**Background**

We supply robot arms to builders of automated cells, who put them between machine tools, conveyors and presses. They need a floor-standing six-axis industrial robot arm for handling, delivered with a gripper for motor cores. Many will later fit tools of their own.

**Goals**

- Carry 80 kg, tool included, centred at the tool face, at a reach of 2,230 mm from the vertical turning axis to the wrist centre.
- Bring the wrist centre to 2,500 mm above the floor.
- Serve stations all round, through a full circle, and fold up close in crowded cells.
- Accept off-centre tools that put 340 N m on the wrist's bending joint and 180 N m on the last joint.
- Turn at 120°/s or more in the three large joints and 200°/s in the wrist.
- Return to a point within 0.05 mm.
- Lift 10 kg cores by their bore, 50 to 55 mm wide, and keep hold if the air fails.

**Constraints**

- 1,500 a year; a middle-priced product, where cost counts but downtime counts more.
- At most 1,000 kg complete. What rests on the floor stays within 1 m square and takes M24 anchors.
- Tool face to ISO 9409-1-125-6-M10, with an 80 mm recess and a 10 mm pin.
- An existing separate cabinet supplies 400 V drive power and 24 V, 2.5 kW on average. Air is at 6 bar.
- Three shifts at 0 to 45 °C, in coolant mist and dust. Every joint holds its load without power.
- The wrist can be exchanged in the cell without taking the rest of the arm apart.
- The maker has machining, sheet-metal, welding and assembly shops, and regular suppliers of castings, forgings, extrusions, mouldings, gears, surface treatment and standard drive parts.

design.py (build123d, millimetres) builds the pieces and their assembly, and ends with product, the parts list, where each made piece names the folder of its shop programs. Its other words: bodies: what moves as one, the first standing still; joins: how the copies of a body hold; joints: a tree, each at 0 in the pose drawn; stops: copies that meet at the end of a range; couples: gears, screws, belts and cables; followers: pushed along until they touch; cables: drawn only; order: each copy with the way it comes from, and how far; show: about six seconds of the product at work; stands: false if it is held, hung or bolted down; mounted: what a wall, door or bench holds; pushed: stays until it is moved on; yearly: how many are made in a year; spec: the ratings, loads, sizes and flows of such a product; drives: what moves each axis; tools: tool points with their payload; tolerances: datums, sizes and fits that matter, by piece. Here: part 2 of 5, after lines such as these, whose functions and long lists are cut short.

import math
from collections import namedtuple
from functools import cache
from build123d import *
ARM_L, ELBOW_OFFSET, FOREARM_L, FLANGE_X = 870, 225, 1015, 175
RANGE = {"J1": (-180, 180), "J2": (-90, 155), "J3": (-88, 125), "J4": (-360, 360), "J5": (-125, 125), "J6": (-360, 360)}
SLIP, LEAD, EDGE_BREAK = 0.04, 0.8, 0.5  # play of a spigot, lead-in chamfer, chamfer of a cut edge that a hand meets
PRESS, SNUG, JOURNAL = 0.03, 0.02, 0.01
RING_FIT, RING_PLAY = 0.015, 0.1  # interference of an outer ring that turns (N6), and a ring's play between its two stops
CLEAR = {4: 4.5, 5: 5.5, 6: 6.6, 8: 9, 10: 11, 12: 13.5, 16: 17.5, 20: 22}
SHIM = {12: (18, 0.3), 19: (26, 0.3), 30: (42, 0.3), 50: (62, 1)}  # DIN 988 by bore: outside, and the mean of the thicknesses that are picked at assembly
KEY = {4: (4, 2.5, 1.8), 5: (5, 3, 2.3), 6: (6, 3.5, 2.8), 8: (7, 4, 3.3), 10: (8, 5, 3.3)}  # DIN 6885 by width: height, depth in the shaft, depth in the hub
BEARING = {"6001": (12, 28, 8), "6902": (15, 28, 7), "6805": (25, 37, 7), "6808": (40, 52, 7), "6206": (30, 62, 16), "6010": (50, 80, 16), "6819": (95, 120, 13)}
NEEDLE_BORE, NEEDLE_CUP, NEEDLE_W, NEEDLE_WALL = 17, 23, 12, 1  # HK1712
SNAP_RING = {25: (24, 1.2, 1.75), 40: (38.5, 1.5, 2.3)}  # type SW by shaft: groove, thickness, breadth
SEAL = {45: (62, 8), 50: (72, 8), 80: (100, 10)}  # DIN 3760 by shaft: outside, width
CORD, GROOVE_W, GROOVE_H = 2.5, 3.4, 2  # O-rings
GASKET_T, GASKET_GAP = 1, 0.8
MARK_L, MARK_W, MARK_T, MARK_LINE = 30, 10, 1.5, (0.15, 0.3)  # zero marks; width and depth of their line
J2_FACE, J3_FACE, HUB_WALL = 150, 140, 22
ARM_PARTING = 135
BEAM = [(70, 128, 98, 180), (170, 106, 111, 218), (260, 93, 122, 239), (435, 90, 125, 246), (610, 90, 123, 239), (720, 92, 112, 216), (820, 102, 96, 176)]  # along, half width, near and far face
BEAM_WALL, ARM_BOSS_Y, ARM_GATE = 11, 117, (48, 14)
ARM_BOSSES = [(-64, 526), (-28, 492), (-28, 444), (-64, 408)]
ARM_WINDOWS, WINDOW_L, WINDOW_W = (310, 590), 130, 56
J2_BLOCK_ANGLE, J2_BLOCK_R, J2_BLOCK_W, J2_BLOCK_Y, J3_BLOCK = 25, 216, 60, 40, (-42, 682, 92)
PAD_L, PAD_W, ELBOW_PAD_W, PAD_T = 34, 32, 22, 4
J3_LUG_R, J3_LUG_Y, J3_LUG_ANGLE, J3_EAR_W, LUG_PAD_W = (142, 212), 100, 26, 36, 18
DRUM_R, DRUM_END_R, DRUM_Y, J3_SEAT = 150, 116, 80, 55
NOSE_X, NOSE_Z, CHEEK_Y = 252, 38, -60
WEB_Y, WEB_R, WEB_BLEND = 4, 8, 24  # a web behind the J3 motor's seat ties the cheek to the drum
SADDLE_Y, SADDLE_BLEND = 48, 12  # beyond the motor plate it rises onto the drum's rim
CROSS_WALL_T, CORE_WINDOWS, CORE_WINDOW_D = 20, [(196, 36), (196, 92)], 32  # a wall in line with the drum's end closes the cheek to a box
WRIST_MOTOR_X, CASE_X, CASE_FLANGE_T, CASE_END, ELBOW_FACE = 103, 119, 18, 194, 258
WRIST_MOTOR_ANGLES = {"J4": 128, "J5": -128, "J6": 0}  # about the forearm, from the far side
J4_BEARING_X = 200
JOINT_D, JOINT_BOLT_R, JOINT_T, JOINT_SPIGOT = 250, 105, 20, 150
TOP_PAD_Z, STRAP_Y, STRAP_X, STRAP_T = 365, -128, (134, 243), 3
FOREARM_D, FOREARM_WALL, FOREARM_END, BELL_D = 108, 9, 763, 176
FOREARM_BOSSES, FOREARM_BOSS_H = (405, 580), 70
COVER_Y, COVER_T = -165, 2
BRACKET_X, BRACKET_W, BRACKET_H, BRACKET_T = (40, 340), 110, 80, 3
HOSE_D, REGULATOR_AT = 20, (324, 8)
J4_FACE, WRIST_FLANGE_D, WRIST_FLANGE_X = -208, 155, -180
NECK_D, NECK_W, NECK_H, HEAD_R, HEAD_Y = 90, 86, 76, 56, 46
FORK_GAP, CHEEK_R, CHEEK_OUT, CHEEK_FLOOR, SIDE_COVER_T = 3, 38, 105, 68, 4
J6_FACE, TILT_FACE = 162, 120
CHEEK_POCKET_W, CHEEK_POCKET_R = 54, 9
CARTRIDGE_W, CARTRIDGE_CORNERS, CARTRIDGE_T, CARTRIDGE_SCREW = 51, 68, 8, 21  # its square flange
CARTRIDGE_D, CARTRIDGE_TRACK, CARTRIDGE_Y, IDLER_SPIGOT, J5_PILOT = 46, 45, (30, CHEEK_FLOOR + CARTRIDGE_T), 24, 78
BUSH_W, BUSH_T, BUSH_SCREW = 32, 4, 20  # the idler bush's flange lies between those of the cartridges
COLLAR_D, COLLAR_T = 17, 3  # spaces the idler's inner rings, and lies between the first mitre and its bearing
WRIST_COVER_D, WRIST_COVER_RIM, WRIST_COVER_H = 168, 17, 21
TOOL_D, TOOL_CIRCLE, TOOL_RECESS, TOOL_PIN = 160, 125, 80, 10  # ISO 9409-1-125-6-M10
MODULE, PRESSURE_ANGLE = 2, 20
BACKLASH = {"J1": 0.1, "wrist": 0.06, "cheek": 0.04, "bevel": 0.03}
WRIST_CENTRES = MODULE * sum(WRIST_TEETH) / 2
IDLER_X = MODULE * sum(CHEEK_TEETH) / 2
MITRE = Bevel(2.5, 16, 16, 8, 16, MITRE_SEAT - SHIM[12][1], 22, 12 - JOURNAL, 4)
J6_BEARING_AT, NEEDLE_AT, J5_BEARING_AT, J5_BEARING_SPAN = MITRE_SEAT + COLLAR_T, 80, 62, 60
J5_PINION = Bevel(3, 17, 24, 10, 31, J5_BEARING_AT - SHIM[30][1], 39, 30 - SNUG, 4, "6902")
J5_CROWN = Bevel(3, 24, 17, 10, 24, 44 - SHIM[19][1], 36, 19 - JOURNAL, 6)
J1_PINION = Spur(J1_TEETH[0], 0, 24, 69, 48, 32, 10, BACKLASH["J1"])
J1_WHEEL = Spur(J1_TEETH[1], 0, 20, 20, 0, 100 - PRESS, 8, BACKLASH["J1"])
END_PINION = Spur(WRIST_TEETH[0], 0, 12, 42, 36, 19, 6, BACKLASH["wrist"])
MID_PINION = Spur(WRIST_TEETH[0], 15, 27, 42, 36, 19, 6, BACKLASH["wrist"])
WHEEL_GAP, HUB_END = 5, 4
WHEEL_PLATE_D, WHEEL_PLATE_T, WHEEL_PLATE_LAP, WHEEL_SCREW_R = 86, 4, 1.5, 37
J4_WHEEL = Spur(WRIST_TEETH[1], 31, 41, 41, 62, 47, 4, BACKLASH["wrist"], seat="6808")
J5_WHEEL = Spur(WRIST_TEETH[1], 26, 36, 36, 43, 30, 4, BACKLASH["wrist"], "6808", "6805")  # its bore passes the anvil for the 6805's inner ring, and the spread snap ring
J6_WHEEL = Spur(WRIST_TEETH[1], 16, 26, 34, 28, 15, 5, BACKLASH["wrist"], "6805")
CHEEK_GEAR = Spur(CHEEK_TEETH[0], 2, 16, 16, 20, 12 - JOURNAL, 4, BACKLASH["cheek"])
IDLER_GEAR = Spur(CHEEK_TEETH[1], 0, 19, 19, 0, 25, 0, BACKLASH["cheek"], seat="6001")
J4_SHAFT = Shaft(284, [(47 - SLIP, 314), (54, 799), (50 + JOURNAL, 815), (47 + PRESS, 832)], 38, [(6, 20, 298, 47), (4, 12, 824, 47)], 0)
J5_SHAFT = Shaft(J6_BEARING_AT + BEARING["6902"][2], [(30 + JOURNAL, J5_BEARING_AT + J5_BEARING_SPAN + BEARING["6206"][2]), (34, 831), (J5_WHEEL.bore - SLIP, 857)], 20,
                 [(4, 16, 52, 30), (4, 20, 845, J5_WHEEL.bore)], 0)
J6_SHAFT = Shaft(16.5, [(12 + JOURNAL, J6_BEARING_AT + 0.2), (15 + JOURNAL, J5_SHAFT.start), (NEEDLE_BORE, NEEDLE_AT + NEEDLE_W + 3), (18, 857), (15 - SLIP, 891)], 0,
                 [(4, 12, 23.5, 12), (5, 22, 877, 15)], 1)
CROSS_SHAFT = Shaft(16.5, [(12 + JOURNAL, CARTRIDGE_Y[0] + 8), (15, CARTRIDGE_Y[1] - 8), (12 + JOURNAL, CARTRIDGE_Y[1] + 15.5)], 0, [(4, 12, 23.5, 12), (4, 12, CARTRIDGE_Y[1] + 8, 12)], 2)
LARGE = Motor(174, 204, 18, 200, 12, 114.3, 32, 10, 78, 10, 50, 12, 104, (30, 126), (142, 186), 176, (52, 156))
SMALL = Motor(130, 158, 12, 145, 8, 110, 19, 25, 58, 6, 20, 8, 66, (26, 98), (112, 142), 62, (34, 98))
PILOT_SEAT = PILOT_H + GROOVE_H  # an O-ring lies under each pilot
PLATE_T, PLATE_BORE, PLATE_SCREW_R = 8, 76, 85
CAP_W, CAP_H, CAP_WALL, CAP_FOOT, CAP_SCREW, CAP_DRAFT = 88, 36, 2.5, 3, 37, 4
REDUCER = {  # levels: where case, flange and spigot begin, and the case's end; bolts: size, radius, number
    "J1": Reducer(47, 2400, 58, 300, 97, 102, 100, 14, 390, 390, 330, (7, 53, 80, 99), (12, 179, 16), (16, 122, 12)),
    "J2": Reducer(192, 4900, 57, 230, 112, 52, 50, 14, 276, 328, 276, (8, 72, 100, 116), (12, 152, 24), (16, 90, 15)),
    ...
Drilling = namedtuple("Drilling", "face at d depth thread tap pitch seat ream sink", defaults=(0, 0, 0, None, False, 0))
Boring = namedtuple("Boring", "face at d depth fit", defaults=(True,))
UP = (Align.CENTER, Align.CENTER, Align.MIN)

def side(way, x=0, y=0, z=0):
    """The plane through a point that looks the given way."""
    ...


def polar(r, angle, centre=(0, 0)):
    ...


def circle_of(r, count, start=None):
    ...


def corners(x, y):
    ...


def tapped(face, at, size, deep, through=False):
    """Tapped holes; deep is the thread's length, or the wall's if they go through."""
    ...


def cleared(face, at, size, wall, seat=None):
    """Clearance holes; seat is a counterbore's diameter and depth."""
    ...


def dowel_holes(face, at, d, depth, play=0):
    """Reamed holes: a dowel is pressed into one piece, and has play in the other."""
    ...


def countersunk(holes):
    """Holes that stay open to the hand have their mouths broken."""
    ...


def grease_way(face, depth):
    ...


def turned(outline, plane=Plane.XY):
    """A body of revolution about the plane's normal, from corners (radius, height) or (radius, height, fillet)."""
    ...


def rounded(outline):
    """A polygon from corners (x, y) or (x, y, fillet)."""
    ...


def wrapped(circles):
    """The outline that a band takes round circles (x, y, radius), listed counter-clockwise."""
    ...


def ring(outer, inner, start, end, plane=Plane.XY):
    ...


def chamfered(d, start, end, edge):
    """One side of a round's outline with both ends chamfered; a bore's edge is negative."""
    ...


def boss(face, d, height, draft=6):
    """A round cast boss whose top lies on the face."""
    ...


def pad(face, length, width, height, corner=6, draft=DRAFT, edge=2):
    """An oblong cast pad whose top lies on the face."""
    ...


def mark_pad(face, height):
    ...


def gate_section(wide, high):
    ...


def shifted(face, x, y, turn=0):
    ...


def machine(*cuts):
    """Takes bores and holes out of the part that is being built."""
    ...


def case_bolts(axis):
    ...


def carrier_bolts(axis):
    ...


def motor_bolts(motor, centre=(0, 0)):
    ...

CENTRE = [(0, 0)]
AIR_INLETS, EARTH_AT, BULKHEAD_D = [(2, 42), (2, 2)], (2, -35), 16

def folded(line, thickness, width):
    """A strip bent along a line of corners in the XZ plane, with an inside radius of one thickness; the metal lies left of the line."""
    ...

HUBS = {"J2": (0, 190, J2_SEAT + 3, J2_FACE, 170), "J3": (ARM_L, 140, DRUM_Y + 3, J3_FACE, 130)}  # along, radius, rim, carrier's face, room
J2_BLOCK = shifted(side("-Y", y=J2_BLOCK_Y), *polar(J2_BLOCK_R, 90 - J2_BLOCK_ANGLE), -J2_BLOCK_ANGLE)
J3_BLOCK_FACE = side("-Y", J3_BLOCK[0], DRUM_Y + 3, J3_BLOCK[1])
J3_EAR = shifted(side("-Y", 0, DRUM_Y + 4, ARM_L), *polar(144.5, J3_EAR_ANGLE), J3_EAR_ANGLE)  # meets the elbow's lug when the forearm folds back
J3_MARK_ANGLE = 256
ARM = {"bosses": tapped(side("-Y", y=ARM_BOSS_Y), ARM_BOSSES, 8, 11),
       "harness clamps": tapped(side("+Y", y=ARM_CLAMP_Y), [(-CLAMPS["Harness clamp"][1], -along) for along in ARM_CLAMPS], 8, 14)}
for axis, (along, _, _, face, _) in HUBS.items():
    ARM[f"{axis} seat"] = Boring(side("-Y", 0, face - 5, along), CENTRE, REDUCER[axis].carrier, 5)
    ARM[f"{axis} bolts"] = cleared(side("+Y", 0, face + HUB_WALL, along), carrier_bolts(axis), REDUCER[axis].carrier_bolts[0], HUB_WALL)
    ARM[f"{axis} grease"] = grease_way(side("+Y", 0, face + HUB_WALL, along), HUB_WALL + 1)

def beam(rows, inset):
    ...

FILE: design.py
@cache
def arm_skin():
    with BuildPart() as part:
        add(beam(BEAM, 0))
        for along, r, rim, face, _ in HUBS.values():
            add(turned([(0, rim), (r - 3, rim), (r, ARM_PARTING), (r - 6, face + 44, 42), (0, face + 44)], shifted(side("+Y", z=along), 0, 0, 90 if along else -90)))
            fillet(part.edges(Select.NEW), 10)
        add(pad(J3_EAR, 24, J3_EAR_W, ARM_PARTING - J3_EAR.origin.Y, corner=2, draft=1, edge=1))
        add([boss(shifted(ARM["harness clamps"].face, *at), 26, 28, draft=10) for at in ARM["harness clamps"].at])
        add(pad(J2_BLOCK, J2_BLOCK_W, 48, ARM_PARTING + 1 - J2_BLOCK_Y, draft=1, edge=4))
        add(pad(shifted(J2_BLOCK, 0, -50).offset(J2_BLOCK_Y - 56), J2_BLOCK_W + 16, 60, ARM_PARTING - 55, corner=16, draft=1, edge=4))
        add(pad(J3_BLOCK_FACE, J3_BLOCK[2], 62, ARM_PARTING - DRUM_Y - 3.5, draft=1, edge=3))
        extrude(side("-Z", 0, ARM_PARTING, -HUBS["J2"][1] - 1) * gate_section(*ARM_GATE), -10)  # what fettling leaves of the gate
        add([boss(shifted(ARM["bosses"].face, *at), 24, 14, draft=12) for at in ARM_BOSSES])
        fillet(part.edges(Select.NEW), 4)
        for axis, (along, _, rim, face, room) in HUBS.items():
            bolts, body = REDUCER[axis].carrier_bolts[1], REDUCER[axis].body / 2
            step = face - REDUCER[axis].levels[1] + 16
            add(turned([(0, rim - 1), (room + 1, rim - 1), (room - 1, step + 12, 20), (max(room - 8, body + 8), face - 5, 10), (24, face - 5), (22, face + 1), (0, face + 1)], side("+Y", z=along)), mode=Mode.SUBTRACT)
            add(turned([(0, face + HUB_WALL), (bolts + 16, face + HUB_WALL), (bolts + 18, face + HUB_WALL - 2), (bolts + 26, face + HUB_WALL - 2, 4), (bolts + 36, face + 80), (0, face + 80)],
                       side("+Y", z=along)), mode=Mode.SUBTRACT)
    return part.part


@cache
def arm_room():
    with BuildPart() as part:
        add(beam([(195, 101, 115, 226), *BEAM[2:5], (712, 92, 113, 218)], BEAM_WALL))
        with BuildSketch(Plane.XZ.offset(-190)):
            with Locations([(0, along) for along in ARM_WINDOWS]):
                SlotOverall(WINDOW_L, WINDOW_W, rotation=90)
        extrude(amount=-66)
    return part.part


def make_lower_arm():
    with BuildPart() as part:
        add(arm_skin())
        add(arm_room(), mode=Mode.SUBTRACT)
        machine(*ARM.values())
    return part.part


def make_stop_pad(width=PAD_W):
    with BuildPart() as part:
        with BuildSketch():
            RectangleRounded(PAD_L, width, 2)
        extrude(amount=PAD_T)
    return part.part


def make_elbow_stop_pad():
    return make_stop_pad(ELBOW_PAD_W)


def make_lug_pad():
    return make_stop_pad(LUG_PAD_W)


# ================================================================ Elbow
def forearm_axis(way, x):
    return side(way, x, 0, ELBOW_OFFSET)


# On faces that look back along the forearm, the first coordinate runs to the far side and the second downward.
WRIST_MOTORS = {axis: polar(WRIST_CENTRES, -angle) for axis, angle in WRIST_MOTOR_ANGLES.items()}
PLATE_SCREWS = [polar(46, turn - angle, WRIST_MOTORS[axis]) for axis, angle in WRIST_MOTOR_ANGLES.items() for turn in (-50, 50)] + [(44, -84)]
PLATE_DOWELS = [(24, -104), (-100, 0)]
SLANT = Plane((NOSE_X, 0, NOSE_Z), x_dir=(-1, 0, -1), z_dir=(1, 0, -1))  # the housing's chin, at 45 degrees
COVER_SCREW_Y, COVER_FRONT_SCREWS, COVER_CHIN_SCREWS = -45, (58, 88), (30, 150)
BRACKET_SCREWS = [(243, -38), (243, 18), (135, -42)]
RETAINER_SCREWS, RETAINER_SCREW_X = circle_of(48, 4), 232
ELBOW_MARK = shifted(side("-Y", y=DRUM_Y - 16), *polar(DRUM_R + 6, J3_MARK_ANGLE), J3_MARK_ANGLE + 90)
LUG_FACE = Plane(shifted(side("-Y", y=J3_LUG_Y - LUG_PAD_W / 2), 0, 0, J3_LUG_ANGLE).location * side("+Y", J3_LUG_R[0] + PAD_L / 2, -J3_EAR_W / 2 - PAD_T).location)
ELBOW = {
    "J3 room": Boring(side("+Y", y=DRUM_Y), CENTRE, REDUCER["J3"].flange + 6, DRUM_Y - J3_SEAT, False),
    "J3 spigot": Boring(side("+Y", y=J3_SEAT), CENTRE, REDUCER["J3"].spigot, 20),
    "J3 pilot": Boring(side("-Y"), CENTRE, LARGE.pilot, PILOT_SEAT),
    "J3 seal": Boring(side("-Y", y=PILOT_SEAT), CENTRE, SEAL[50][0], 8.5),
    "forearm seat": Boring(forearm_axis("+X", ELBOW_FACE), CENTRE, JOINT_SPIGOT, 6 + GROOVE_H),
    "J4 bearing": Boring(forearm_axis("-X", CASE_END - 8), CENTRE, BEARING["6010"][1], J4_BEARING_X + 16 - CASE_END + 8),
    "retainer screws": cleared(forearm_axis("+X", RETAINER_SCREW_X), RETAINER_SCREWS, 6, RETAINER_SCREW_X - CASE_END + 8, seat=(11, 7)),
    "J3 bolts": tapped(side("+Y", y=J3_SEAT), case_bolts("J3"), 10, 23.5)._replace(depth=26),
    "J3 motor": tapped(side("-Y"), motor_bolts(LARGE), 12, 25),
    "drum bosses": countersunk(tapped(side("-Y", y=16), [polar(134, angle) for angle in (160, 190, 220, 250, 280)], 10, 14)),
    "forearm bolts": tapped(forearm_axis("+X", ELBOW_FACE), circle_of(JOINT_BOLT_R, 12), 12, 34),
    "plate screws": tapped(forearm_axis("-X", CASE_X), PLATE_SCREWS, 6, 12),
    "plate dowels": Drilling(forearm_axis("-X", CASE_X), PLATE_DOWELS, 8, 10, ream=True),
    "strap screws": tapped(side("-Y", 0, STRAP_Y, ELBOW_OFFSET), [(x, 0) for x in STRAP_X], 6, 12),
    "side pad": countersunk(tapped(side("-Y", STRAP_X[1], STRAP_Y, ELBOW_OFFSET), [(0, -44), (0, 44)], 8, 12)),
    "far pad": countersunk(tapped(side("+Y", STRAP_X[1] + 2, -STRAP_Y, ELBOW_OFFSET), [(0, -44), (0, 0), (0, 44)], 8, 14)),  # the middle one holds the harness clamp
    "bracket screws": tapped(side("+Z", z=TOP_PAD_Z), BRACKET_SCREWS, 8, 16),
    "cover front": tapped(side("+X", NOSE_X), [(COVER_SCREW_Y, z) for z in COVER_FRONT_SCREWS], 6, 12, through=True),
    "fixture holes": Drilling(side("-X", CASE_X + 5), [(COVER_SCREW_Y, -z) for z in COVER_FRONT_SCREWS], 8, 14),
    "cover chin": tapped(SLANT, [(along, COVER_SCREW_Y) for along in COVER_CHIN_SCREWS], 6, 15),
    "drain": countersunk(Drilling(SLANT, [(128, -18)], 18, 14)),
    **{f"{axis} grease": grease_way(side("-Y", 163, -108, ELBOW_OFFSET - WRIST_MOTORS[axis][1]), 28) for axis in ("J4", "J5")},
    "J3 outlet": grease_way(side("-Y", z=-100), 36),
}


def motor_plate_outline():
    (y, z), far, half = WRIST_MOTORS["J5"], WRIST_CENTRES, SMALL.across / 2
    return rounded([(y - half, -z - half, 14), (y + half + 6, -z - half, 20), (far + 24, -half - 12, 40), (far + half, -half, 14),
                    (far + half, half, 14), (far + 24, half + 12, 40), (y + half + 6, z + half, 20), (y - half, z + half, 14)])


def gear_case(wall, start, end):
    """The three-lobed room of the wrist's spur gears, grown by wall."""
    with BuildPart() as part:
        with BuildSketch(forearm_axis("-X", start)) as outline:
            Circle(62 + wall)
            with Locations(list(WRIST_MOTORS.values())):
                Circle(34 + wall)
            fillet([v for v in outline.vertices() if abs(math.hypot(v.X, v.Y) - 62 - wall) < 0.01], 22 - wall)
        extrude(amount=start - end)
        fillet(part.faces().sort_by(Axis.X)[-1].edges(), 3 + wall)
    return part.part


@cache
def elbow_skin():
    back, far, heel = CASE_X + 5, DRUM_Y - 4, (NOSE_X - NOSE_Z) / 2  # the chin runs out into the drum at the heel
    upper = [(NOSE_X, NOSE_Z, 16), (NOSE_X, 150), (back, 150)]

    def blend(r, radius):
        """From the cheek's back onto a round of the drum, along its tangent at 45 degrees."""
        return [(back, r * math.sqrt(2) - back, radius), polar(10, 135, polar(r, 45)), (0, 0)]

    with BuildPart() as cheek:  # the box that carries the forearm's flange down to the drum
        extrude(Plane.XZ.offset(-far) * rounded([*upper, *blend(DRUM_END_R, WEB_BLEND), (0, -heel), (heel, -heel, 16)]), far - WEB_Y + WEB_R)
        extrude(rounded([(0, WEB_Y), (back, WEB_Y, WEB_R), (back, CHEEK_Y), (0, CHEEK_Y)]), DRUM_R, both=True, mode=Mode.SUBTRACT)
        extrude(Plane.XZ.offset(-far) * rounded([*upper, *blend(DRUM_R - 2, SADDLE_BLEND)]), far - SADDLE_Y)
        extrude(Plane.XZ.offset(-far) * rounded([*upper, (back, NOSE_Z - NOSE_X + back, 8)]), far - CHEEK_Y)
        fillet(cheek.faces().sort_by(Axis.Y)[-1].edges(), 6)
    with BuildPart() as flange:  # the motor plate's seat
        extrude(forearm_axis("-X", CASE_X) * motor_plate_outline(), -CASE_FLANGE_T)
        with Locations((CASE_X, -4, 92)):  # a relief where the drum hides it
            Box(1.5, 140, 61, align=Align.MIN, mode=Mode.SUBTRACT)
    with BuildPart() as part:
        add(turned([(0, 0), (DRUM_END_R, 0), (122, 26, 6), (DRUM_R - 2, 28, 8), (DRUM_R, DRUM_Y), (0, DRUM_Y)], side("+Y")))
        add([boss(shifted(ELBOW["drum bosses"].face, *at), 26, 18, draft=3) for at in ELBOW["drum bosses"].at])
        fillet(part.edges(Select.NEW), 3)
        add(cheek.part)
        # The lug that meets the lower arm's block at one end of J3 and its ear at the other
        below = [(r, J3_BLOCK[0] + J3_BLOCK[2] / 2 + PAD_T + 3.5, 2) for r in J3_LUG_R]
        above = [(*polar(J3_EAR_W / 2 + PAD_T, J3_LUG_ANGLE - 90, polar(r, J3_LUG_ANGLE)), 2) for r in J3_LUG_R]
        extrude(Plane.XZ.offset(-J3_LUG_Y) * rounded(below + above[::-1]), 30)
        add(pad(shifted(ELBOW_MARK, 0, 2), MARK_L + 8, MARK_W + 10, 14, corner=3, edge=1))
        add(flange.part)
        add(gear_case(8, CASE_X + 8, CASE_END))
        add(turned([(0, CASE_END - 12), (66, CASE_END - 12), (72, 220, 14), (92, 232, 10), (JOINT_D / 2, 232, 4), (JOINT_D / 2, ELBOW_FACE), (0, ELBOW_FACE)], shifted(forearm_axis("+X", 0), 0, 0, -90)))
        add(pad(side("-Z", 185, 0, 140), 104, 70, 30, edge=0))
        add(pad(side("+Z", 242, 0, TOP_PAD_Z), 28, 104, 34))
        add(boss(side("+Z", *BRACKET_SCREWS[2], TOP_PAD_Z), 22, 40, draft=2))
        add(pad(side("-Y", 242, STRAP_Y, ELBOW_OFFSET), 28, 114, 22))
        add(boss(side("-Y", STRAP_X[0], STRAP_Y, ELBOW_OFFSET), 20, 58, draft=2))
        add(boss(ELBOW["J4 grease"].face, 30, 26))
        fillet(part.edges(Select.NEW), 4)
        add(boss(ELBOW["J5 grease"].face, 30, 26))
        add(pad(ELBOW["far pad"].face, 22, 114, 22))
        # The motor plate and the lower wrist motor reach down past the drum.
        with Locations((CASE_X, 0, 92)):
            Box(19, 2 * SADDLE_Y, 60, align=(Align.MAX, Align.CENTER, Align.MIN), mode=Mode.SUBTRACT)
            Box(2 * CASE_X, 29, 60, align=(Align.MAX, Align.CENTER, Align.MIN), mode=Mode.SUBTRACT)
    return part.part


@cache
def elbow_room():
    back = CASE_X + CASE_FLANGE_T
    with BuildPart() as part:
        add(turned([(0, -10), (29, -10), (29, 19), (90, 19, 2), (92, DRUM_Y + 10), (0, DRUM_Y + 10)], side("+Y")))
        add(gear_case(0, CASE_X - 10, CASE_END - 8))
        add(turned([(0, 170), (36, 170), (36, 226), (54, 228, 6), (66, 250), (66, ELBOW_FACE + 10), (0, ELBOW_FACE + 10)], forearm_axis("+X", 0)))
        with BuildPart(mode=Mode.PRIVATE) as pocket:  # holds the harness's joints, behind the sheet cover
            extrude(Plane.XZ.offset(10 - CHEEK_Y) * rounded([(NOSE_X - 12, NOSE_Z + 5, 8), (NOSE_X - 12, 92, 4), (228, 100, 4), (228, 138, 8), (back, 138, 8),
                                                             (back, NOSE_Z - NOSE_X + back + 17, 6)]), CHEEK_Y - DRUM_Y + 6)
            with BuildSketch(Plane.XZ):  # the cross wall, whose windows carry the core behind it
                Rectangle(2 * NOSE_X, 2 * DRUM_R)
                with Locations(CORE_WINDOWS):
                    Circle(CORE_WINDOW_D / 2, mode=Mode.SUBTRACT)
            extrude(amount=-CROSS_WALL_T, mode=Mode.SUBTRACT)
            fillet(pocket.edges().filter_by(Plane.XZ).filter_by_position(Axis.Y, -1, CROSS_WALL_T + 1), 3)
            add(ring(2 * DRUM_R - 6, 0, CROSS_WALL_T, DRUM_Y, side("+Y")), mode=Mode.SUBTRACT)
            add(gear_case(8, CASE_X + 8, CASE_END), mode=Mode.SUBTRACT)
        add(pocket.part)
    return part.part


def make_elbow_housing():
    with BuildPart() as part:
        add(elbow_skin())
        add(elbow_room(), mode=Mode.SUBTRACT)
        machine(*ELBOW.values())
    return part.part


MOTOR_PLATE_T = CASE_X - WRIST_MOTOR_X
MOTOR_PLATE = {
    "pilots": Boring(side("+Z", z=MOTOR_PLATE_T), list(WRIST_MOTORS.values()), SMALL.pilot, PILOT_SEAT),
    "motor screws": tapped(side("+Z", z=MOTOR_PLATE_T), [at for centre in WRIST_MOTORS.values() for at in motor_bolts(SMALL, centre)], 8, MOTOR_PLATE_T, through=True),
    "screws": cleared(side("+Z", z=MOTOR_PLATE_T), PLATE_SCREWS, 6, MOTOR_PLATE_T, seat=(11, 10.5)),
    "dowels": Drilling(side("+Z", z=MOTOR_PLATE_T), PLATE_DOWELS, 8.1, MOTOR_PLATE_T + 1, ream=True),
    "edge holes": tapped(side("-X", WRIST_MOTORS["J5"][0] - SMALL.across / 2, 0, MOTOR_PLATE_T / 2), [(-40, 0), (40, 0)], 6, 8),
}
PINION_WAY = 64


def make_motor_plate():
    with BuildPart() as part:
        with BuildSketch():
            add(motor_plate_outline())
            with Locations(list(WRIST_MOTORS.values())):
                Circle(PINION_WAY / 2, mode=Mode.SUBTRACT)
        extrude(amount=MOTOR_PLATE_T)
        machine(*MOTOR_PLATE.values())
    return part.part


# The cover's face is drawn as seen from the motor side, with its flanges bent away from the viewer.
COVER_FRONT, COVER_CHIN = (NOSE_Z + 2, 128), (2, 190)  # where each flange begins and ends along its edge
COVER_DEPTH = COVER_SCREW_Y - COVER_Y + 10
TOOL_SOCKET, SOCKET_D, SOCKET_SCREW = (45, 50), 30, 16  # along the chin, and in from the face
SPARE_SOCKET, SPARE_SOCKET_D = (135, 28), 25
PORT_PLATE, PORT_PLATE_L, PORT_PLATE_W, PORT_PITCH, PORT_ANGLE = (158, 10), 96, 48, 50, 45
COVER_PORTS = [polar(sign * PORT_PITCH / 2, PORT_ANGLE, PORT_PLATE) for sign in (1, -1)]
COVER_CLAMPS = {"Lead clamp": (127, 44), "Hose clamp": (101, -54)}  # for the leads of the wrist motors and of J3
TIE_MOUNTS = [(225, 80), (155, 76), (104, 10), (110, -78)]
COVER_HOLES = [*((*at, BULKHEAD_D + 0.5) for at in COVER_PORTS), *((*at, CLEAR[8]) for at in COVER_CLAMPS.values()), *((*at, CLEAR[5]) for at in TIE_MOUNTS)]


def cover_outline():
    tip = polar(COVER_CHIN[1], 225, (NOSE_X - COVER_T, NOSE_Z + COVER_T * math.tan(math.pi / 8)))
    return [(NOSE_X - COVER_T, NOSE_Z + COVER_T * math.tan(math.pi / 8)), (NOSE_X - COVER_T, COVER_FRONT[1]), (186, COVER_FRONT[1], 3), (186, 88, 3), (92, 88, 3), (92, -84, 3), tip]


def cover_flanges():
    """Each flange's inner face, outline and holes (along the edge, in from the cover's face, diameter)."""
    front = Plane((NOSE_X, 0, 0), x_dir=(0, -1, 0), z_dir=(1, 0, 0))
    chin = Plane((NOSE_X, NOSE_Z, 0), x_dir=(-1, -1, 0), z_dir=(1, -1, 0))
    (low, high), (first, last), root, screws = COVER_FRONT, COVER_CHIN, 2 * COVER_T, COVER_SCREW_Y - COVER_Y
    socket = [(*TOOL_SOCKET, SOCKET_D + 1), (*SPARE_SOCKET, SPARE_SOCKET_D), *((TOOL_SOCKET[0] + x, TOOL_SOCKET[1] + y, CLEAR[4]) for x, y in corners(SOCKET_SCREW, SOCKET_SCREW))]
    return [(front, [(-high, root), (-low, root), (-low, COVER_DEPTH, 3), (-98, COVER_DEPTH, 3), (-high, 70, 3)], [(-z, screws, 7) for z in COVER_FRONT_SCREWS]),
            (chin, [(first, root), (last, root), (last, COVER_DEPTH, 3), (first, COVER_DEPTH, 3)], [*((along, screws, 7) for along in COVER_CHIN_SCREWS), *socket])]


SOCKET_FACE = shifted(cover_flanges()[1][0], *TOOL_SOCKET).offset(COVER_T)


def make_elbow_cover():
    with BuildPart() as part:
        with BuildSketch():
            add(rounded(cover_outline()))
            for x, y, d in COVER_HOLES:
                with Locations((x, y)):
                    Circle(d / 2, mode=Mode.SUBTRACT)
        extrude(amount=-COVER_T)
        for face, outline, holes in cover_flanges():
            with BuildSketch(face):
                add(rounded(outline))
                for x, y, d in holes:
                    with Locations((x, y)):
                        Circle(d / 2, mode=Mode.SUBTRACT)
            extrude(amount=COVER_T)
            (first, root), (last, _) = outline[:2]
            with BuildSketch(Plane(face.from_local_coords((first, root, 0)), face.z_dir, face.y_dir)):
                Rectangle(COVER_T, last - first, align=Align.MIN)
            revolve(axis=Axis(face.from_local_coords((0, root, -COVER_T)), face.x_dir), revolution_arc=90)
    return part.part


def make_port_plate():
    with BuildPart() as part:
        with BuildSketch():
            RectangleRounded(PORT_PLATE_L, PORT_PLATE_W, 3)
            with GridLocations(PORT_PITCH, 0, 2, 1):
                Circle(BULKHEAD_D / 2 + 0.25, mode=Mode.SUBTRACT)
        extrude(amount=COVER_T)
    return part.part


def make_harness_strap():
    span = STRAP_X[1] - STRAP_X[0]
    with BuildPart() as part:
        with BuildSketch():
            RectangleRounded(span + 20, 22, 3)
            with GridLocations(span, 0, 2, 1):
                Circle(3.5, mode=Mode.SUBTRACT)
        extrude(amount=STRAP_T)
    return part.part


BRACKET_LINE = [(-BRACKET_W / 2, 0), (BRACKET_W / 2, 0), (BRACKET_W / 2, BRACKET_H), (BRACKET_W / 2 - 26, BRACKET_H)]
BRACKET_MID, BRACKET_L = sum(BRACKET_X) / 2, BRACKET_X[1] - BRACKET_X[0]
MANIFOLD_AT, MANIFOLD_L, MANIFOLD_W, MANIFOLD_H = (-2, 55), 160, 60, 62
MANIFOLD_SCREWS = [(MANIFOLD_AT[0], MANIFOLD_AT[1] + sign * (MANIFOLD_L / 2 - 8)) for sign in (-1, 1)]
BRACKET_HOLES = [(y, BRACKET_MID - x, CLEAR[8]) for x, y in (*BRACKET_SCREWS, REGULATOR_AT)] + [(*at, CLEAR[5]) for at in MANIFOLD_SCREWS]


def make_valve_bracket():
    with BuildPart() as part:
        add(folded(BRACKET_LINE, BRACKET_T, BRACKET_L))
        for x, y, d in BRACKET_HOLES:
            with Locations((x, y)):
                Cylinder(d / 2, BRACKET_T, align=UP, mode=Mode.SUBTRACT)
    return part.part


# ================================================================ Forearm: its own axis is x
FOREARM_MARK = shifted(side("+Y", y=BELL_D / 2 + 2), FOREARM_END - 11, 0, 90)
SEAT_STOCK, FOREARM_SEAT_D = 2, 184  # the flanges of forearm and wrist are turned back under their screws
FOREARM = {
    "J4 spigot": Boring(side("+X", FOREARM_END), CENTRE, REDUCER["J4"].spigot, 16),
    "J4 bolts": tapped(side("+X", FOREARM_END), case_bolts("J4"), 8, 20)._replace(depth=22),
    "bolts": cleared(side("-X", ELBOW_FACE), circle_of(JOINT_BOLT_R, 12), 12, JOINT_T + 3),
    "clamp screws": tapped(side("+Z", z=FOREARM_BOSS_H), [(x, 0) for x in FOREARM_BOSSES], 8, 14),
    "grease": grease_way(side("-Y", 696, -66), 28),
}


@cache
def forearm_skin():
    r, flange = FOREARM_D / 2, ELBOW_FACE + JOINT_T + SEAT_STOCK
    spigot = (JOINT_SPIGOT - SLIP) / 2
    with BuildPart() as part:
        add(turned([(0, ELBOW_FACE - 6), (spigot - LEAD, ELBOW_FACE - 6), (spigot, ELBOW_FACE - 6 + LEAD), (spigot, ELBOW_FACE), (JOINT_D / 2, ELBOW_FACE), (JOINT_D / 2, flange, 4),
                    (90, flange, 6), (r + 2, flange + 56, 90), (r, 560), (r, FOREARM_END - 68, 50), (BELL_D / 2, FOREARM_END - 22, 12), (BELL_D / 2, FOREARM_END), (0, FOREARM_END)], side("+X")))
        for x in FOREARM_BOSSES:
            add(boss(side("+Z", x, 0, FOREARM_BOSS_H), 28, 24, draft=8))
            fillet(part.edges(Select.NEW), 6)
        add(boss(FOREARM["grease"].face, 24, 18, draft=12))
        fillet(part.edges(Select.NEW), 4)
        add(mark_pad(FOREARM_MARK, 8))
    return part.part


@cache
def forearm_room():
    r = FOREARM_D / 2 - FOREARM_WALL
    return turned([(0, ELBOW_FACE - 16), (66, ELBOW_FACE - 16), (66, ELBOW_FACE + 34, 30), (r + 1, ELBOW_FACE + 74, 90), (r, FOREARM_END - 64, 50), (66, FOREARM_END - 34, 8),
                   (66, FOREARM_END + 10), (0, FOREARM_END + 10)], side("+X"))


def make_forearm():
    with BuildPart() as part:
        add(forearm_skin())
        add(forearm_room(), mode=Mode.SUBTRACT)
        add(ring(JOINT_D + 2, FOREARM_SEAT_D, 0, 2 * SEAT_STOCK, side("+X", ELBOW_FACE + JOINT_T)), mode=Mode.SUBTRACT)
        machine(*FOREARM.values())
    return part.part


# ================================================================ Wrist
WRIST_PADS = [shifted(side(way, y=sign * (WRIST_FLANGE_D / 2 + 3)), J4_FACE + 8, 0, 90) for way, sign in (("-Y", -1), ("+Y", 1))]  # carry the J4 zero marks
NECK_MARK = shifted(side("-Y", y=-NECK_W / 2 - 1), -94, 0, 90)
J5_DOWEL, WRIST_SEAT_D = [(REDUCER["J5"].carrier_bolts[1], 0)], NECK_D + 2
WRIST = {
    "carrier seat": Boring(side("-X", J4_FACE - 4), CENTRE, REDUCER["J4"].carrier, 4),
    "pinion bearing": Boring(side("-X", J4_FACE), CENTRE, BEARING["6206"][1], -J4_FACE - J5_BEARING_AT),
    "J5 pilot": Boring(side("-Y", y=-HEAD_Y), CENTRE, J5_PILOT, 34),
    "seal": Boring(side("+Y", y=HEAD_Y), CENTRE, SEAL[45][0], 8.5),
    "J4 bolts": cleared(side("-X", J4_FACE), carrier_bolts("J4"), 8, WRIST_FLANGE_X + SEAT_STOCK - J4_FACE),
    "J5 bolts": tapped(side("-Y", y=-HEAD_Y), carrier_bolts("J5"), 6, 12),
    "J5 dowel": dowel_holes(side("-Y", y=-HEAD_Y), J5_DOWEL, 6, 10),
    "pad holes": tapped(WRIST_PADS[0], [(-27, 0), (27, 0)], 6, 9),
}


@cache
def wrist_skin():
    r = WRIST_FLANGE_D / 2
    with BuildPart() as part:
        for x, width, height in ((WRIST_FLANGE_X - 2, NECK_D, NECK_D - 1), (-160, NECK_D - 1, NECK_D - 5), (-130, NECK_W + 1, NECK_H + 1), (-80, NECK_W, NECK_H), (-20, NECK_W, NECK_H + 2)):
            with BuildSketch(side("+X", x)):
                Ellipse(width / 2, height / 2)
        loft()
        add(turned([(0, J4_FACE - 4), (r, J4_FACE - 4), (r, WRIST_FLANGE_X - 8, 5), (r - 16, WRIST_FLANGE_X + SEAT_STOCK, 5), (0, WRIST_FLANGE_X + SEAT_STOCK)], side("+X")))
        add(turned([(0, -HEAD_Y), (HEAD_R, -HEAD_Y), (HEAD_R, HEAD_Y - 14, 10), (HEAD_R - 14, HEAD_Y), (0, HEAD_Y)], side("+Y")))
        fillet(part.edges(Select.NEW), 6)
        add([pad(face, 70, 18, 14, corner=4) for face in WRIST_PADS])
        add(mark_pad(NECK_MARK, 9))
    return part.part


@cache
def wrist_room():
    with BuildPart() as part:
        add(turned([(0, -HEAD_Y - 10), (36, -HEAD_Y - 10), (36, 30, 5), (25, 30), (25, HEAD_Y + 10), (0, HEAD_Y + 10)], side("+Y")))
        add(ring(58, 0, J4_FACE - 14, -12, side("+X")))
    return part.part


def make_wrist_body():
    with BuildPart() as part:
        add(wrist_skin())
        add(wrist_room(), mode=Mode.SUBTRACT)
        add(ring(WRIST_FLANGE_D, WRIST_SEAT_D, 0, 2 * SEAT_STOCK, side("+X", WRIST_FLANGE_X)), mode=Mode.SUBTRACT)
        machine(*WRIST.values())
    return part.part


FORK_Y, CROSS_X = HEAD_Y + FORK_GAP, 2 * IDLER_X

RING_FACE = -HEAD_Y - REDUCER["J5"].levels[1]
CHEEK_POCKET = (CROSS_X + CHEEK_POCKET_W, CHEEK_POCKET_W, CHEEK_POCKET_R)  # its floor stays 5 clear of the J6 reducer's seat
CHEEK_OUTLINE = [(-CHEEK_R, -CHEEK_R, 19), (TILT_FACE - 1, -CHEEK_R, 12), (TILT_FACE - 1, CHEEK_R, 12), (-CHEEK_R, CHEEK_R, 19)]
CHEEK_SCREW = (CHEEK_R + CHEEK_POCKET_W / 2) / 2
CHEEK_SCREWS = [(x, sign * CHEEK_SCREW) for x in (-12, IDLER_X, CROSS_X + 12) for sign in (-1, 1)] + [(-CHEEK_SCREW, 0)]
CARTRIDGE_SCREWS, BUSH_SCREWS = corners(CARTRIDGE_SCREW, CARTRIDGE_SCREW), [(0, -BUSH_SCREW), (0, BUSH_SCREW)]
TILT_MARKS = [shifted(side("-X", -REDUCER["J5"].flange / 2 - 2, (RING_FACE - FORK_Y) / 2), 0, 0, 90),
              shifted(Plane(Rot(45, 0, 0) * Pos(0, 0, REDUCER["J6"].flange / 2 + 2)), TILT_FACE - 11, 0, 90)]
J6_INLET = Plane(Rot(-42, 0, 0) * side("+Y", 95, REDUCER["J6"].flange / 2 + 3).location)
TILT = {
    "J5 seat": Boring(side("-Y", y=RING_FACE), CENTRE, REDUCER["J5"].body, -RING_FACE - FORK_Y + 0.5),
    "J6 spigot": Boring(side("+X", TILT_FACE), CENTRE, REDUCER["J6"].spigot, 7.5),
    "J6 way": Boring(side("+X", TILT_FACE - 7.5), CENTRE, 47, 20, False),
    "first cartridge": Boring(side("+Y", y=CHEEK_FLOOR), CENTRE, CARTRIDGE_D, CHEEK_FLOOR - FORK_Y + 1),
    "second cartridge": Boring(side("+Y", CROSS_X, CHEEK_FLOOR), CENTRE, CARTRIDGE_D, CHEEK_FLOOR - FORK_Y + 2),
    "mitre way": Boring(side("+Y", CROSS_X, CHEEK_FLOOR), CENTRE, CARTRIDGE_TRACK + 0.4, CHEEK_FLOOR + 2, False),
    "idler seat": Boring(side("+Y", IDLER_X, CHEEK_FLOOR), CENTRE, IDLER_SPIGOT, CHEEK_FLOOR - FORK_Y + 1),
    "first cartridge screws": tapped(side("+Y", y=CHEEK_FLOOR), CARTRIDGE_SCREWS, 5, 10),
    "second cartridge screws": tapped(side("+Y", CROSS_X, CHEEK_FLOOR), CARTRIDGE_SCREWS, 5, 10),
    "idler screws": tapped(side("+Y", IDLER_X, CHEEK_FLOOR), BUSH_SCREWS, 5, 10),
    "J5 bolts": tapped(side("-Y", y=RING_FACE), case_bolts("J5"), 8, 3 - RING_FACE - FORK_Y),
    "J6 bolts": tapped(side("+X", TILT_FACE), case_bolts("J6"), 6, 13),
    "J6 grease": grease_way(J6_INLET, 58),
    "cheek grease": grease_way(side("-Z", 68, CHEEK_FLOOR + 14, -CHEEK_R), 13),
    "cheek outlet": grease_way(side("+Z", 20, CHEEK_FLOOR + 14, CHEEK_R), 13),
    "cover screws": tapped(side("+Y", y=CHEEK_OUT), CHEEK_SCREWS, 5, 10),
}


@cache
def tilt_skin():
    nose, collar = REDUCER["J6"].flange / 2, REDUCER["J5"].flange / 2
    swing, gap = 180 - RANGE["J5"][1], NECK_H / 2 + FORK_GAP
    with BuildPart() as part:
        add(turned([(0, 48), (nose - 14, 48), (nose, 84, 30), (nose, TILT_FACE), (0, TILT_FACE)], side("+X")))
        extrude(side("-Y", y=RING_FACE + 4) * wrapped([(0, 0, collar - 1), (92, -30, 14), (92, 30, 14)]), RING_FACE + FORK_Y + 4)
        add(ring(2 * collar, 0, RING_FACE, -FORK_Y, side("+Y")))
        extrude(side("+Y", y=FORK_Y) * rounded(CHEEK_OUTLINE), CHEEK_OUT - FORK_Y)
        add(boss(J6_INLET, 20, 8))
        add([mark_pad(face, 8) for face in TILT_MARKS])
        with BuildSketch(Plane.XZ):  # the room in which the wrist body swings
            Circle(HEAD_R + FORK_GAP)
            apex = (gap / math.sin(math.radians(swing)), 0)
            Polygon(apex, polar(200, swing, apex), (-150, 170), (-150, -170), polar(200, -swing, apex), align=None)
        extrude(amount=FORK_Y, both=True, mode=Mode.SUBTRACT)
    return part.part


@cache
def tilt_room(stock=0):
    with BuildPart() as part:
        with BuildSketch(side("+Y", IDLER_X, CHEEK_FLOOR + stock)):
            RectangleRounded(CHEEK_POCKET[0] - 2 * stock, CHEEK_POCKET_W - 2 * stock, CHEEK_POCKET_R - stock)
        extrude(amount=CHEEK_OUT - CHEEK_FLOOR + 10)
    return part.part


def make_tilting_housing():
    with BuildPart() as part:
        add(tilt_skin())
        add(tilt_room(), mode=Mode.SUBTRACT)
        machine(*TILT.values())
    return part.part


def make_side_cover():
    with BuildPart() as part:
        with BuildSketch():
            add(rounded(CHEEK_OUTLINE))
            with Locations(CHEEK_SCREWS):
                Circle(CLEAR[5] / 2, mode=Mode.SUBTRACT)
        extrude(amount=SIDE_COVER_T)
    return part.part


def make_side_gasket():
    with BuildPart() as part:
        with BuildSketch():
            add(rounded(CHEEK_OUTLINE))
            with Locations((IDLER_X, 0)):
                RectangleRounded(*CHEEK_POCKET, mode=Mode.SUBTRACT)
            with Locations(CHEEK_SCREWS):
                Circle(CLEAR[5] / 2, mode=Mode.SUBTRACT)
        extrude(amount=GASKET_T)
    return part.part


WRIST_COVER_SEAT, WRIST_COVER_STEP = REDUCER["J5"].spigot / 2, REDUCER["J5"].levels[3] - REDUCER["J5"].levels[2] + GROOVE_H
WRIST_COVER_OUTSIDE = [(WRIST_COVER_D / 2, 0), (WRIST_COVER_D / 2, WRIST_COVER_RIM - 1), (WRIST_COVER_D / 2 - 1, WRIST_COVER_RIM), (66, WRIST_COVER_RIM), (63, WRIST_COVER_H - 1),
                       (10, WRIST_COVER_H - 1), (9, WRIST_COVER_H)]
WRIST_COVER_INSIDE = [(WRIST_COVER_SEAT + 0.4, 0), (WRIST_COVER_SEAT + 0.1, 0.3), (WRIST_COVER_SEAT + 0.1, WRIST_COVER_STEP), (56, WRIST_COVER_STEP), (56, 12.5), (0, 12.5)]
WRIST_COVER = {"bolts": cleared(side("+Z", z=WRIST_COVER_RIM), case_bolts("J5"), 8, WRIST_COVER_RIM, seat=(14, 8)), "grease": grease_way(side("+Z", z=WRIST_COVER_H), 13)._replace(tap=11)}


def make_wrist_cover():
    with BuildPart() as part:
        add(turned([*WRIST_COVER_OUTSIDE, (0, WRIST_COVER_H), *WRIST_COVER_INSIDE[::-1]]))
        machine(*WRIST_COVER.values())
    return part.part


TOOL_T = FLANGE_X - J6_FACE
TOOL_BOLTS, TOOL_DOWEL = circle_of(TOOL_CIRCLE / 2, 6), [(TOOL_CIRCLE / 2, 0)]
TOOL_OUTSIDE, TOOL_INSIDE = chamfered(TOOL_D, 0, TOOL_T, LEAD), chamfered(TOOL_RECESS, 0, TOOL_T, -0.5)
TOOL = {
    "screws": cleared(side("+Z", z=TOOL_T), carrier_bolts("J6"), 6, TOOL_T, seat=(11, 6.5)),
    "tool bolts": tapped(side("+Z", z=TOOL_T), TOOL_BOLTS, 10, TOOL_T, through=True),
    "pin": Drilling(side("+Z", z=TOOL_T), TOOL_DOWEL, TOOL_PIN, TOOL_T + 1, ream=True),
    "dowel": dowel_holes(side("+Z", z=TOOL_T), [(REDUCER["J6"].carrier_bolts[1], 0)], 6, TOOL_T + 1),  # clocks the flange on its carrier
}


def make_tool_flange():
    with BuildPart() as part:
        add(turned(TOOL_OUTSIDE + TOOL_INSIDE[::-1]))
        machine(*TOOL.values())
    return part.part


# ================================================================ Gears and shafts
def half_tooth(radius, pitch_r, module, backlash):
    """Half the angle that an involute tooth spans at a radius, in radians."""
    pressure = math.radians(PRESSURE_ANGLE)
    roll = math.acos(min(1, pitch_r * math.cos(pressure) / radius))
    return (math.pi * module / 2 - backlash) / (2 * pitch_r) + math.tan(pressure) - pressure - math.tan(roll) + roll


def hub_keyway(bore, key, start, end):
    with BuildPart() as part:
        with Locations((0, 0, start)):
            Box(bore / 2 + KEY[key][2], key, end - start, align=(Align.MIN, Align.CENTER, Align.MIN))
    return part.part


def key_seat(d, width, middle):
    """The floor of a shaft's keyway; its first axis runs along the shaft."""
    return Plane((d / 2 - KEY[width][1], 0, middle), x_dir=(0, 0, 1), z_dir=(1, 0, 0))


def make_key(width, length, less=0):
    with BuildPart() as part:
        with BuildSketch():
            SlotOverall(length - less, width - less)
        extrude(amount=KEY[width][0])
    return part.part


def spur_journal(gear):
    """Diameter, start and end of the seat for the bearing and its snap ring on a wheel's hub."""
    bore, _, width = BEARING[gear.journal]
    return bore + JOURNAL, gear.start - WHEEL_GAP - width - HUB_END, gear.start - WHEEL_GAP


def spur_groove(gear):
    """The same for the snap ring's groove."""
    (d, thick, _), end = SNAP_RING[BEARING[gear.journal][0]], spur_journal(gear)[1] + HUB_END
    return d, end - thick - RING_PLAY, end


def spur_seat(gear):
    """The same for the bearing in its toothed end."""
    _, outside, width = BEARING[gear.seat]
    return outside - RING_FIT, gear.length - width - RING_PLAY, gear.length


WHEEL_THREADS = tapped(side("-Z"), circle_of(WHEEL_SCREW_R, 4), 4, WHEEL_PLATE_T, through=True)


def wheel_holes(gear):
    return cleared(side("-Z", z=gear.start), WHEEL_THREADS.at, 4, gear.end - gear.start, seat=(8, 4))


def spur_blank(gear, stock=0):
    """The turned outline: outside and bore, with stock on the bearing seats."""
    tip, hub = MODULE * (gear.teeth + 2) / 2, gear.hub / 2
    before = [(hub - 0.5, 0), (hub, 0.5), (hub, gear.start)] if gear.start else []
    after = [(hub, gear.end), (hub, gear.length - 0.5), (hub - 0.5, gear.length)] if gear.end < gear.length else []
    inside = chamfered(gear.bore, 0, gear.length, -0.5)
    if gear.journal:
        d, start, end = spur_journal(gear)
        r = d / 2 + stock
        before = [*([(r - 1, 0), (r - 0.5, 0.5)] if start else []), (r - 0.5, start), (r, start + 0.5), (r, end), (hub, end), (hub, gear.start)]
        inside[:2] = chamfered(gear.bore, 0, gear.length, -2)[:2]  # leads the long shaft in
    if gear.seat:
        d, start, end = spur_seat(gear)
        r = d / 2 - stock
        seat, recess = [(r, start), (r, end - 0.5), (r + 0.5, end)], start - HUB_END - 1
        if gear is IDLER_GEAR:  # a land stands between its two outer rings
            seat = [(gear.bore / 2, start), *seat]
            inside = [(x, end - z) for x, z in seat[::-1]] + seat
        else:
            inside[2:] = [(gear.bore / 2, recess), (d / 2 - 2, recess), (d / 2 - 2, start), *seat]
    return before + chamfered(2 * tip, gear.start, gear.end, 0.5) + after, inside


def spur_gear(gear):
    pitch_r = MODULE * gear.teeth / 2
    root, tip = pitch_r - 1.25 * MODULE, pitch_r + 1.1 * MODULE
    foot = max(root, pitch_r * math.cos(math.radians(PRESSURE_ANGLE)))
    flank = [polar(r, 180 / gear.teeth - math.degrees(half_tooth(r, pitch_r, MODULE, gear.backlash))) for r in (root, foot, pitch_r, tip)]
    outside, inside = spur_blank(gear)
    with BuildSketch() as gap:
        with BuildLine():
            Polyline((root, 0), *flank[:1 + (foot > root)])
            ThreePointArc(*flank[1:])
            Line(flank[3], (tip + 1, 0))
            mirror(about=Plane.XZ)
        make_face()
    with BuildPart() as part:
        add(turned(outside + inside[::-1]))
        with BuildSketch(Plane.XY.offset(gear.start)):
            with PolarLocations(0, gear.teeth, 180 / gear.teeth):
                add(gap.sketch)
        extrude(amount=gear.end - gear.start, mode=Mode.SUBTRACT)
        if gear.key:
            add(hub_keyway(gear.bore, gear.key, 0, gear.length), mode=Mode.SUBTRACT)
        if gear.journal:
            add(ring(gear.hub, *spur_groove(gear)), mode=Mode.SUBTRACT)
        if gear in (J4_WHEEL, J5_WHEEL):
            machine(wheel_holes(gear))
    return part.part


def bevel_cone(gear):
    """Pitch angle in radians, and cone distance."""
    return math.atan2(gear.teeth, gear.mate), gear.module * math.hypot(gear.teeth, gear.mate) / 2


def bevel_point(gear, height, share=1):
    """Radius and distance from the apex of a point at a height over the pitch cone; share is 1 at the heel."""
    angle, cone = bevel_cone(gear)
    return share * (cone * math.sin(angle) + height * math.cos(angle)), share * (cone * math.cos(angle) - height * math.sin(angle))


def bevel_blank(gear):
    toe, root = 1 - gear.face / bevel_cone(gear)[1], -1.6 * gear.module
    front = bevel_point(gear, -1.3 * gear.module, toe)
    outside = [(front[0] - abs(gear.front - front[1]), gear.front), bevel_point(gear, gear.module, toe), bevel_point(gear, gear.module), bevel_point(gear, root),
               (gear.hub / 2, bevel_point(gear, root)[1]), (gear.hub / 2, gear.back - 0.5), (gear.hub / 2 - 0.5, gear.back)]
    inside = chamfered(gear.bore, gear.front, gear.back, -0.4)
    if gear.seat:  # the J6 shaft's outer ring lies between a lip and the J5 shaft's end; both steps leave room for a thinner shim
        r, lip, step = (BEARING[gear.seat][1] - RING_FIT) / 2, J6_BEARING_AT - SHIM[30][1], J5_SHAFT.start - SHIM[30][1]
        inside[:2] = [(r - 1.25, gear.front), (r - 1.25, lip), (r, lip), (r, step), (gear.bore / 2, step)]
    return outside, inside


def bevel_flank(gear):
    """The heel's back-cone plane at a tooth gap that lies on +x, and in it root, foot, pitch and tip point of one flank."""
    angle, cone = bevel_cone(gear)
    pitch_r = cone * math.tan(angle)
    plane = Plane((0, 0, cone / math.cos(angle)), x_dir=(math.cos(angle), 0, -math.sin(angle)), z_dir=(math.sin(angle), 0, math.cos(angle)))
    root = pitch_r - 1.2 * gear.module
    radii = root, max(root + 0.4, pitch_r * math.cos(math.radians(PRESSURE_ANGLE))), pitch_r, pitch_r + 1.1 * gear.module
    return plane, [polar(r, math.degrees(math.pi * gear.module / (2 * pitch_r) - half_tooth(r, pitch_r, gear.module, BACKLASH["bevel"]))) for r in radii]


def bevel_gear(gear):
    outside, inside = bevel_blank(gear)
    plane, flank = bevel_flank(gear)
    with BuildSketch(plane) as gap:
        with BuildLine():
            Polyline((flank[0][0], 0), *flank[:2])
            ThreePointArc(*flank[1:])
            Line(flank[3], (flank[3][0] + 1, 0))
            mirror(about=Plane.XZ)
        make_face()
    space = loft([scale(gap.sketch, share, about=(0, 0, 0)) for share in (0.6, 1.1)])
    with BuildPart() as part:
        add(turned(outside + inside[::-1]))
        with PolarLocations(0, gear.teeth, 180 / gear.teeth):
            add(space, mode=Mode.SUBTRACT)
        add(hub_keyway(gear.bore, gear.key, J5_SHAFT.start if gear.seat else 0, gear.back), mode=Mode.SUBTRACT)
    return part.part


def make_j1_pinion():
    return spur_gear(J1_PINION)


def make_j1_wheel():
    return spur_gear(J1_WHEEL)


def make_end_pinion():
    return spur_gear(END_PINION)


def make_mid_pinion():
    return spur_gear(MID_PINION)


def make_j4_wheel():
    return spur_gear(J4_WHEEL)


def make_j5_wheel():
    return spur_gear(J5_WHEEL)


def make_j6_wheel():
    return spur_gear(J6_WHEEL)


def make_cheek_gear():
    return spur_gear(CHEEK_GEAR)


def make_idler_gear():
    return spur_gear(IDLER_GEAR)


def make_mitre_gear():
    return bevel_gear(MITRE)


def make_j5_bevel_pinion():
    return bevel_gear(J5_PINION)


def make_j5_bevel_gear():
    return bevel_gear(J5_CROWN)


def shaft_outline(shaft):
    """Every seat begins with a lead-in."""
    points, start = [], shaft.start
    for (before, _), (d, end), (after, _) in zip([(0, 0), *shaft.steps], shaft.steps, [*shaft.steps[1:], (0, 0)]):
        edges = chamfered(d, start, end, 0.4)
        points += (edges[:2] if d > before + 1 else [(d / 2, start + 0.5 * (0 < before - d < 1))]) + (edges[2:] if d > after + 1 else [(d / 2, end - 0.5 * (0 < after - d < 1))])
        start = end
    return points


def shaft_threads(shaft):
    return [tapped(side("-Z", z=shaft.start), CENTRE, 5, 11), tapped(side("+Z", z=shaft.steps[-1][1]), CENTRE, 5, 11)][:shaft.screws]


def drive_shaft(shaft):
    with BuildPart() as part:
        add(turned([(shaft.bore / 2, shaft.start), *shaft_outline(shaft), (shaft.bore / 2, shaft.steps[-1][1])]))
        for width, length, middle, d in shaft.keys:
            add(key_seat(d, width, middle) * make_key(width, length, SNUG), mode=Mode.SUBTRACT)
        machine(*shaft_threads(shaft))
    return part.part


def make_j4_shaft():
    return drive_shaft(J4_SHAFT)


# The needle bearing goes in from the front, through a bore that is a little wider than its seat.
NEEDLE_SEAT, NEEDLE_WAY = (NEEDLE_CUP - RING_FIT) / 2, NEEDLE_CUP / 2 + 0.05
J5_SHAFT_MOUTH = [(NEEDLE_WAY, J5_SHAFT.start), (NEEDLE_WAY, NEEDLE_AT - 1), (NEEDLE_SEAT, NEEDLE_AT), (NEEDLE_SEAT, NEEDLE_AT + NEEDLE_W), (J5_SHAFT.bore / 2, NEEDLE_AT + NEEDLE_W)]


def make_j5_shaft():
    with BuildPart() as part:
        add(drive_shaft(J5_SHAFT))
        add(turned([(0, J5_SHAFT.start), *J5_SHAFT_MOUTH, (0, NEEDLE_AT + NEEDLE_W)]), mode=Mode.SUBTRACT)
    return part.part


def make_j6_shaft():
    return drive_shaft(J6_SHAFT)


def make_cross_shaft():
    return drive_shaft(CROSS_SHAFT)


# The cartridge's hardened seal track is a size under its seat, and passes the cheek's bore untouched.
CARTRIDGE_R, CARTRIDGE_SEAT = (CARTRIDGE_D + PRESS) / 2, (BEARING["6001"][1] + JOURNAL) / 2
CARTRIDGE_OUTSIDE = [(CARTRIDGE_TRACK / 2 - 1, CARTRIDGE_Y[0] + 0.5), (CARTRIDGE_TRACK / 2, CARTRIDGE_Y[0] + 3), (CARTRIDGE_TRACK / 2, FORK_Y - 1.5), (CARTRIDGE_R, FORK_Y),
                     (CARTRIDGE_R, CHEEK_FLOOR), (CARTRIDGE_CORNERS / 2, CHEEK_FLOOR), (CARTRIDGE_CORNERS / 2, CARTRIDGE_Y[1])]
CARTRIDGE_INSIDE = [(14.5, CARTRIDGE_Y[0] + 0.5), (CARTRIDGE_SEAT, CARTRIDGE_Y[0] + 1), (CARTRIDGE_SEAT, CARTRIDGE_Y[0] + 8.1), (12.5, CARTRIDGE_Y[0] + 8.1),
                    (12.5, CARTRIDGE_Y[1] - 8), (CARTRIDGE_SEAT, CARTRIDGE_Y[1] - 8), (CARTRIDGE_SEAT, CARTRIDGE_Y[1] - 0.5), (14.5, CARTRIDGE_Y[1])]
CARTRIDGE_HOLES = cleared(side("+Z", z=CARTRIDGE_Y[1]), CARTRIDGE_SCREWS, 5, CARTRIDGE_T)
BUSH_H, BUSH_R, BUSH_FOOT, BUSH_DEPTH = CARTRIDGE_T + CHEEK_GEAR.start, (BEARING["6001"][0] - JOURNAL) / 2, (IDLER_SPIGOT + PRESS) / 2, CHEEK_FLOOR - FORK_Y
BUSH_TOP = BUSH_H + IDLER_GEAR.length - 0.5
BUSH_OUTSIDE = [(BUSH_FOOT - 0.4, -BUSH_DEPTH), (BUSH_FOOT, LEAD - BUSH_DEPTH), (BUSH_FOOT, 0), (CARTRIDGE_W / 2, 0), (CARTRIDGE_W / 2, BUSH_T), (COLLAR_D / 2, BUSH_T), (COLLAR_D / 2, BUSH_H),
                (BUSH_R, BUSH_H), (BUSH_R, BUSH_TOP - 0.4), (BUSH_R - 0.4, BUSH_TOP)]
BUSH_THREAD, BUSH_HOLES = tapped(side("+Z", z=BUSH_TOP), CENTRE, 5, 12), cleared(side("+Z", z=BUSH_T), BUSH_SCREWS, 5, BUSH_T)
COLLAR_OUTSIDE, COLLAR_INSIDE = ([(d / 2, 0), (d / 2, COLLAR_T)] for d in (COLLAR_D, BEARING["6001"][0] + 0.1))
# The bevel pinion clamps the inner rings of its two bearings on a sleeve. Their outer rings lie between the neck's shoulder and the J4 carrier, with spacer and shim to take up the play.
SLEEVE_L = J5_BEARING_SPAN - BEARING["6206"][2]
SLEEVE_OUTSIDE, SLEEVE_INSIDE = chamfered(38, 0, SLEEVE_L, 0.5), chamfered(BEARING["6206"][0] + 0.1, 0, SLEEVE_L, -0.5)
SPACER_L = -J4_FACE - J5_SHAFT.steps[0][1] - SHIM[50][1]
SPACER_OUTSIDE, SPACER_INSIDE = chamfered(BEARING["6206"][1] - 0.1, 0, SPACER_L, 0.5), [(27.5, 0), (27.5, SPACER_L)]
RETAINER_D, RETAINER_L, RETAINER_T, RETAINER_R = 112, 24, 8, BEARING["6010"][1] / 2 - 0.1
RETAINER_OUTSIDE = [(RETAINER_R - 0.5, 0), (RETAINER_R, 0.5), (RETAINER_R, RETAINER_L - RETAINER_T), *chamfered(RETAINER_D, RETAINER_L - RETAINER_T, RETAINER_L, 0.5)]
RETAINER_INSIDE = chamfered(72, 0, RETAINER_L, -0.5)
RETAINER_THREADS = tapped(side("+Z", z=RETAINER_L), RETAINER_SCREWS, 6, RETAINER_T, through=True)


def make_bearing_cartridge():
    """Pressed through the cheek's floor and screwed to it: the flange would gape at 350 N m, and the mitre puts 70 on it at J6's peak."""
    with BuildPart() as part:
        add(turned(CARTRIDGE_OUTSIDE + CARTRIDGE_INSIDE[::-1]))
        Box(CARTRIDGE_W, CARTRIDGE_W, CARTRIDGE_Y[1], align=UP, mode=Mode.INTERSECT)
        machine(CARTRIDGE_HOLES)
    return part.part


def make_idler_bush():
    """The idler's axle: its foot is pressed through the cheek's floor, and its two screws stand in line with the teeth's load."""
    with BuildPart() as part:
        add(turned([(0, -BUSH_DEPTH), *BUSH_OUTSIDE, (0, BUSH_TOP)]))
        Box(BUSH_W, CHEEK_POCKET_W, 2 * BUSH_TOP, mode=Mode.INTERSECT)
        machine(BUSH_THREAD, BUSH_HOLES)
    return part.part


def make_bearing_collar():
    return turned(COLLAR_OUTSIDE + COLLAR_INSIDE[::-1])


def make_bearing_sleeve():
    return turned(SLEEVE_OUTSIDE + SLEEVE_INSIDE[::-1])


def wheel_plate(gear):
    """Closes the bearing seat of a wheel."""
    with BuildPart() as part:
        with BuildSketch():
            Circle(WHEEL_PLATE_D / 2)
            Circle(BEARING[gear.seat][1] / 2 - WHEEL_PLATE_LAP, mode=Mode.SUBTRACT)
        extrude(amount=WHEEL_PLATE_T)
        machine(WHEEL_THREADS)
    return part.part


def make_j4_wheel_plate():
    return wheel_plate(J4_WHEEL)


def make_j5_wheel_plate():
    return wheel_plate(J5_WHEEL)


def make_bearing_retainer():
    """Clamps the outer ring of the J4 shaft's bearing in the elbow."""
    with BuildPart() as part:
        add(turned(RETAINER_OUTSIDE + RETAINER_INSIDE[::-1]))
        machine(RETAINER_THREADS)
    return part.part


def make_neck_spacer():
    return turned(SPACER_OUTSIDE + SPACER_INSIDE[::-1])


# ================================================================ Motors
END_PLATE_SCREWS = circle_of(PLATE_SCREW_R, 4, 67.5)
CAP_SCREWS = corners(CAP_SCREW, CAP_SCREW)
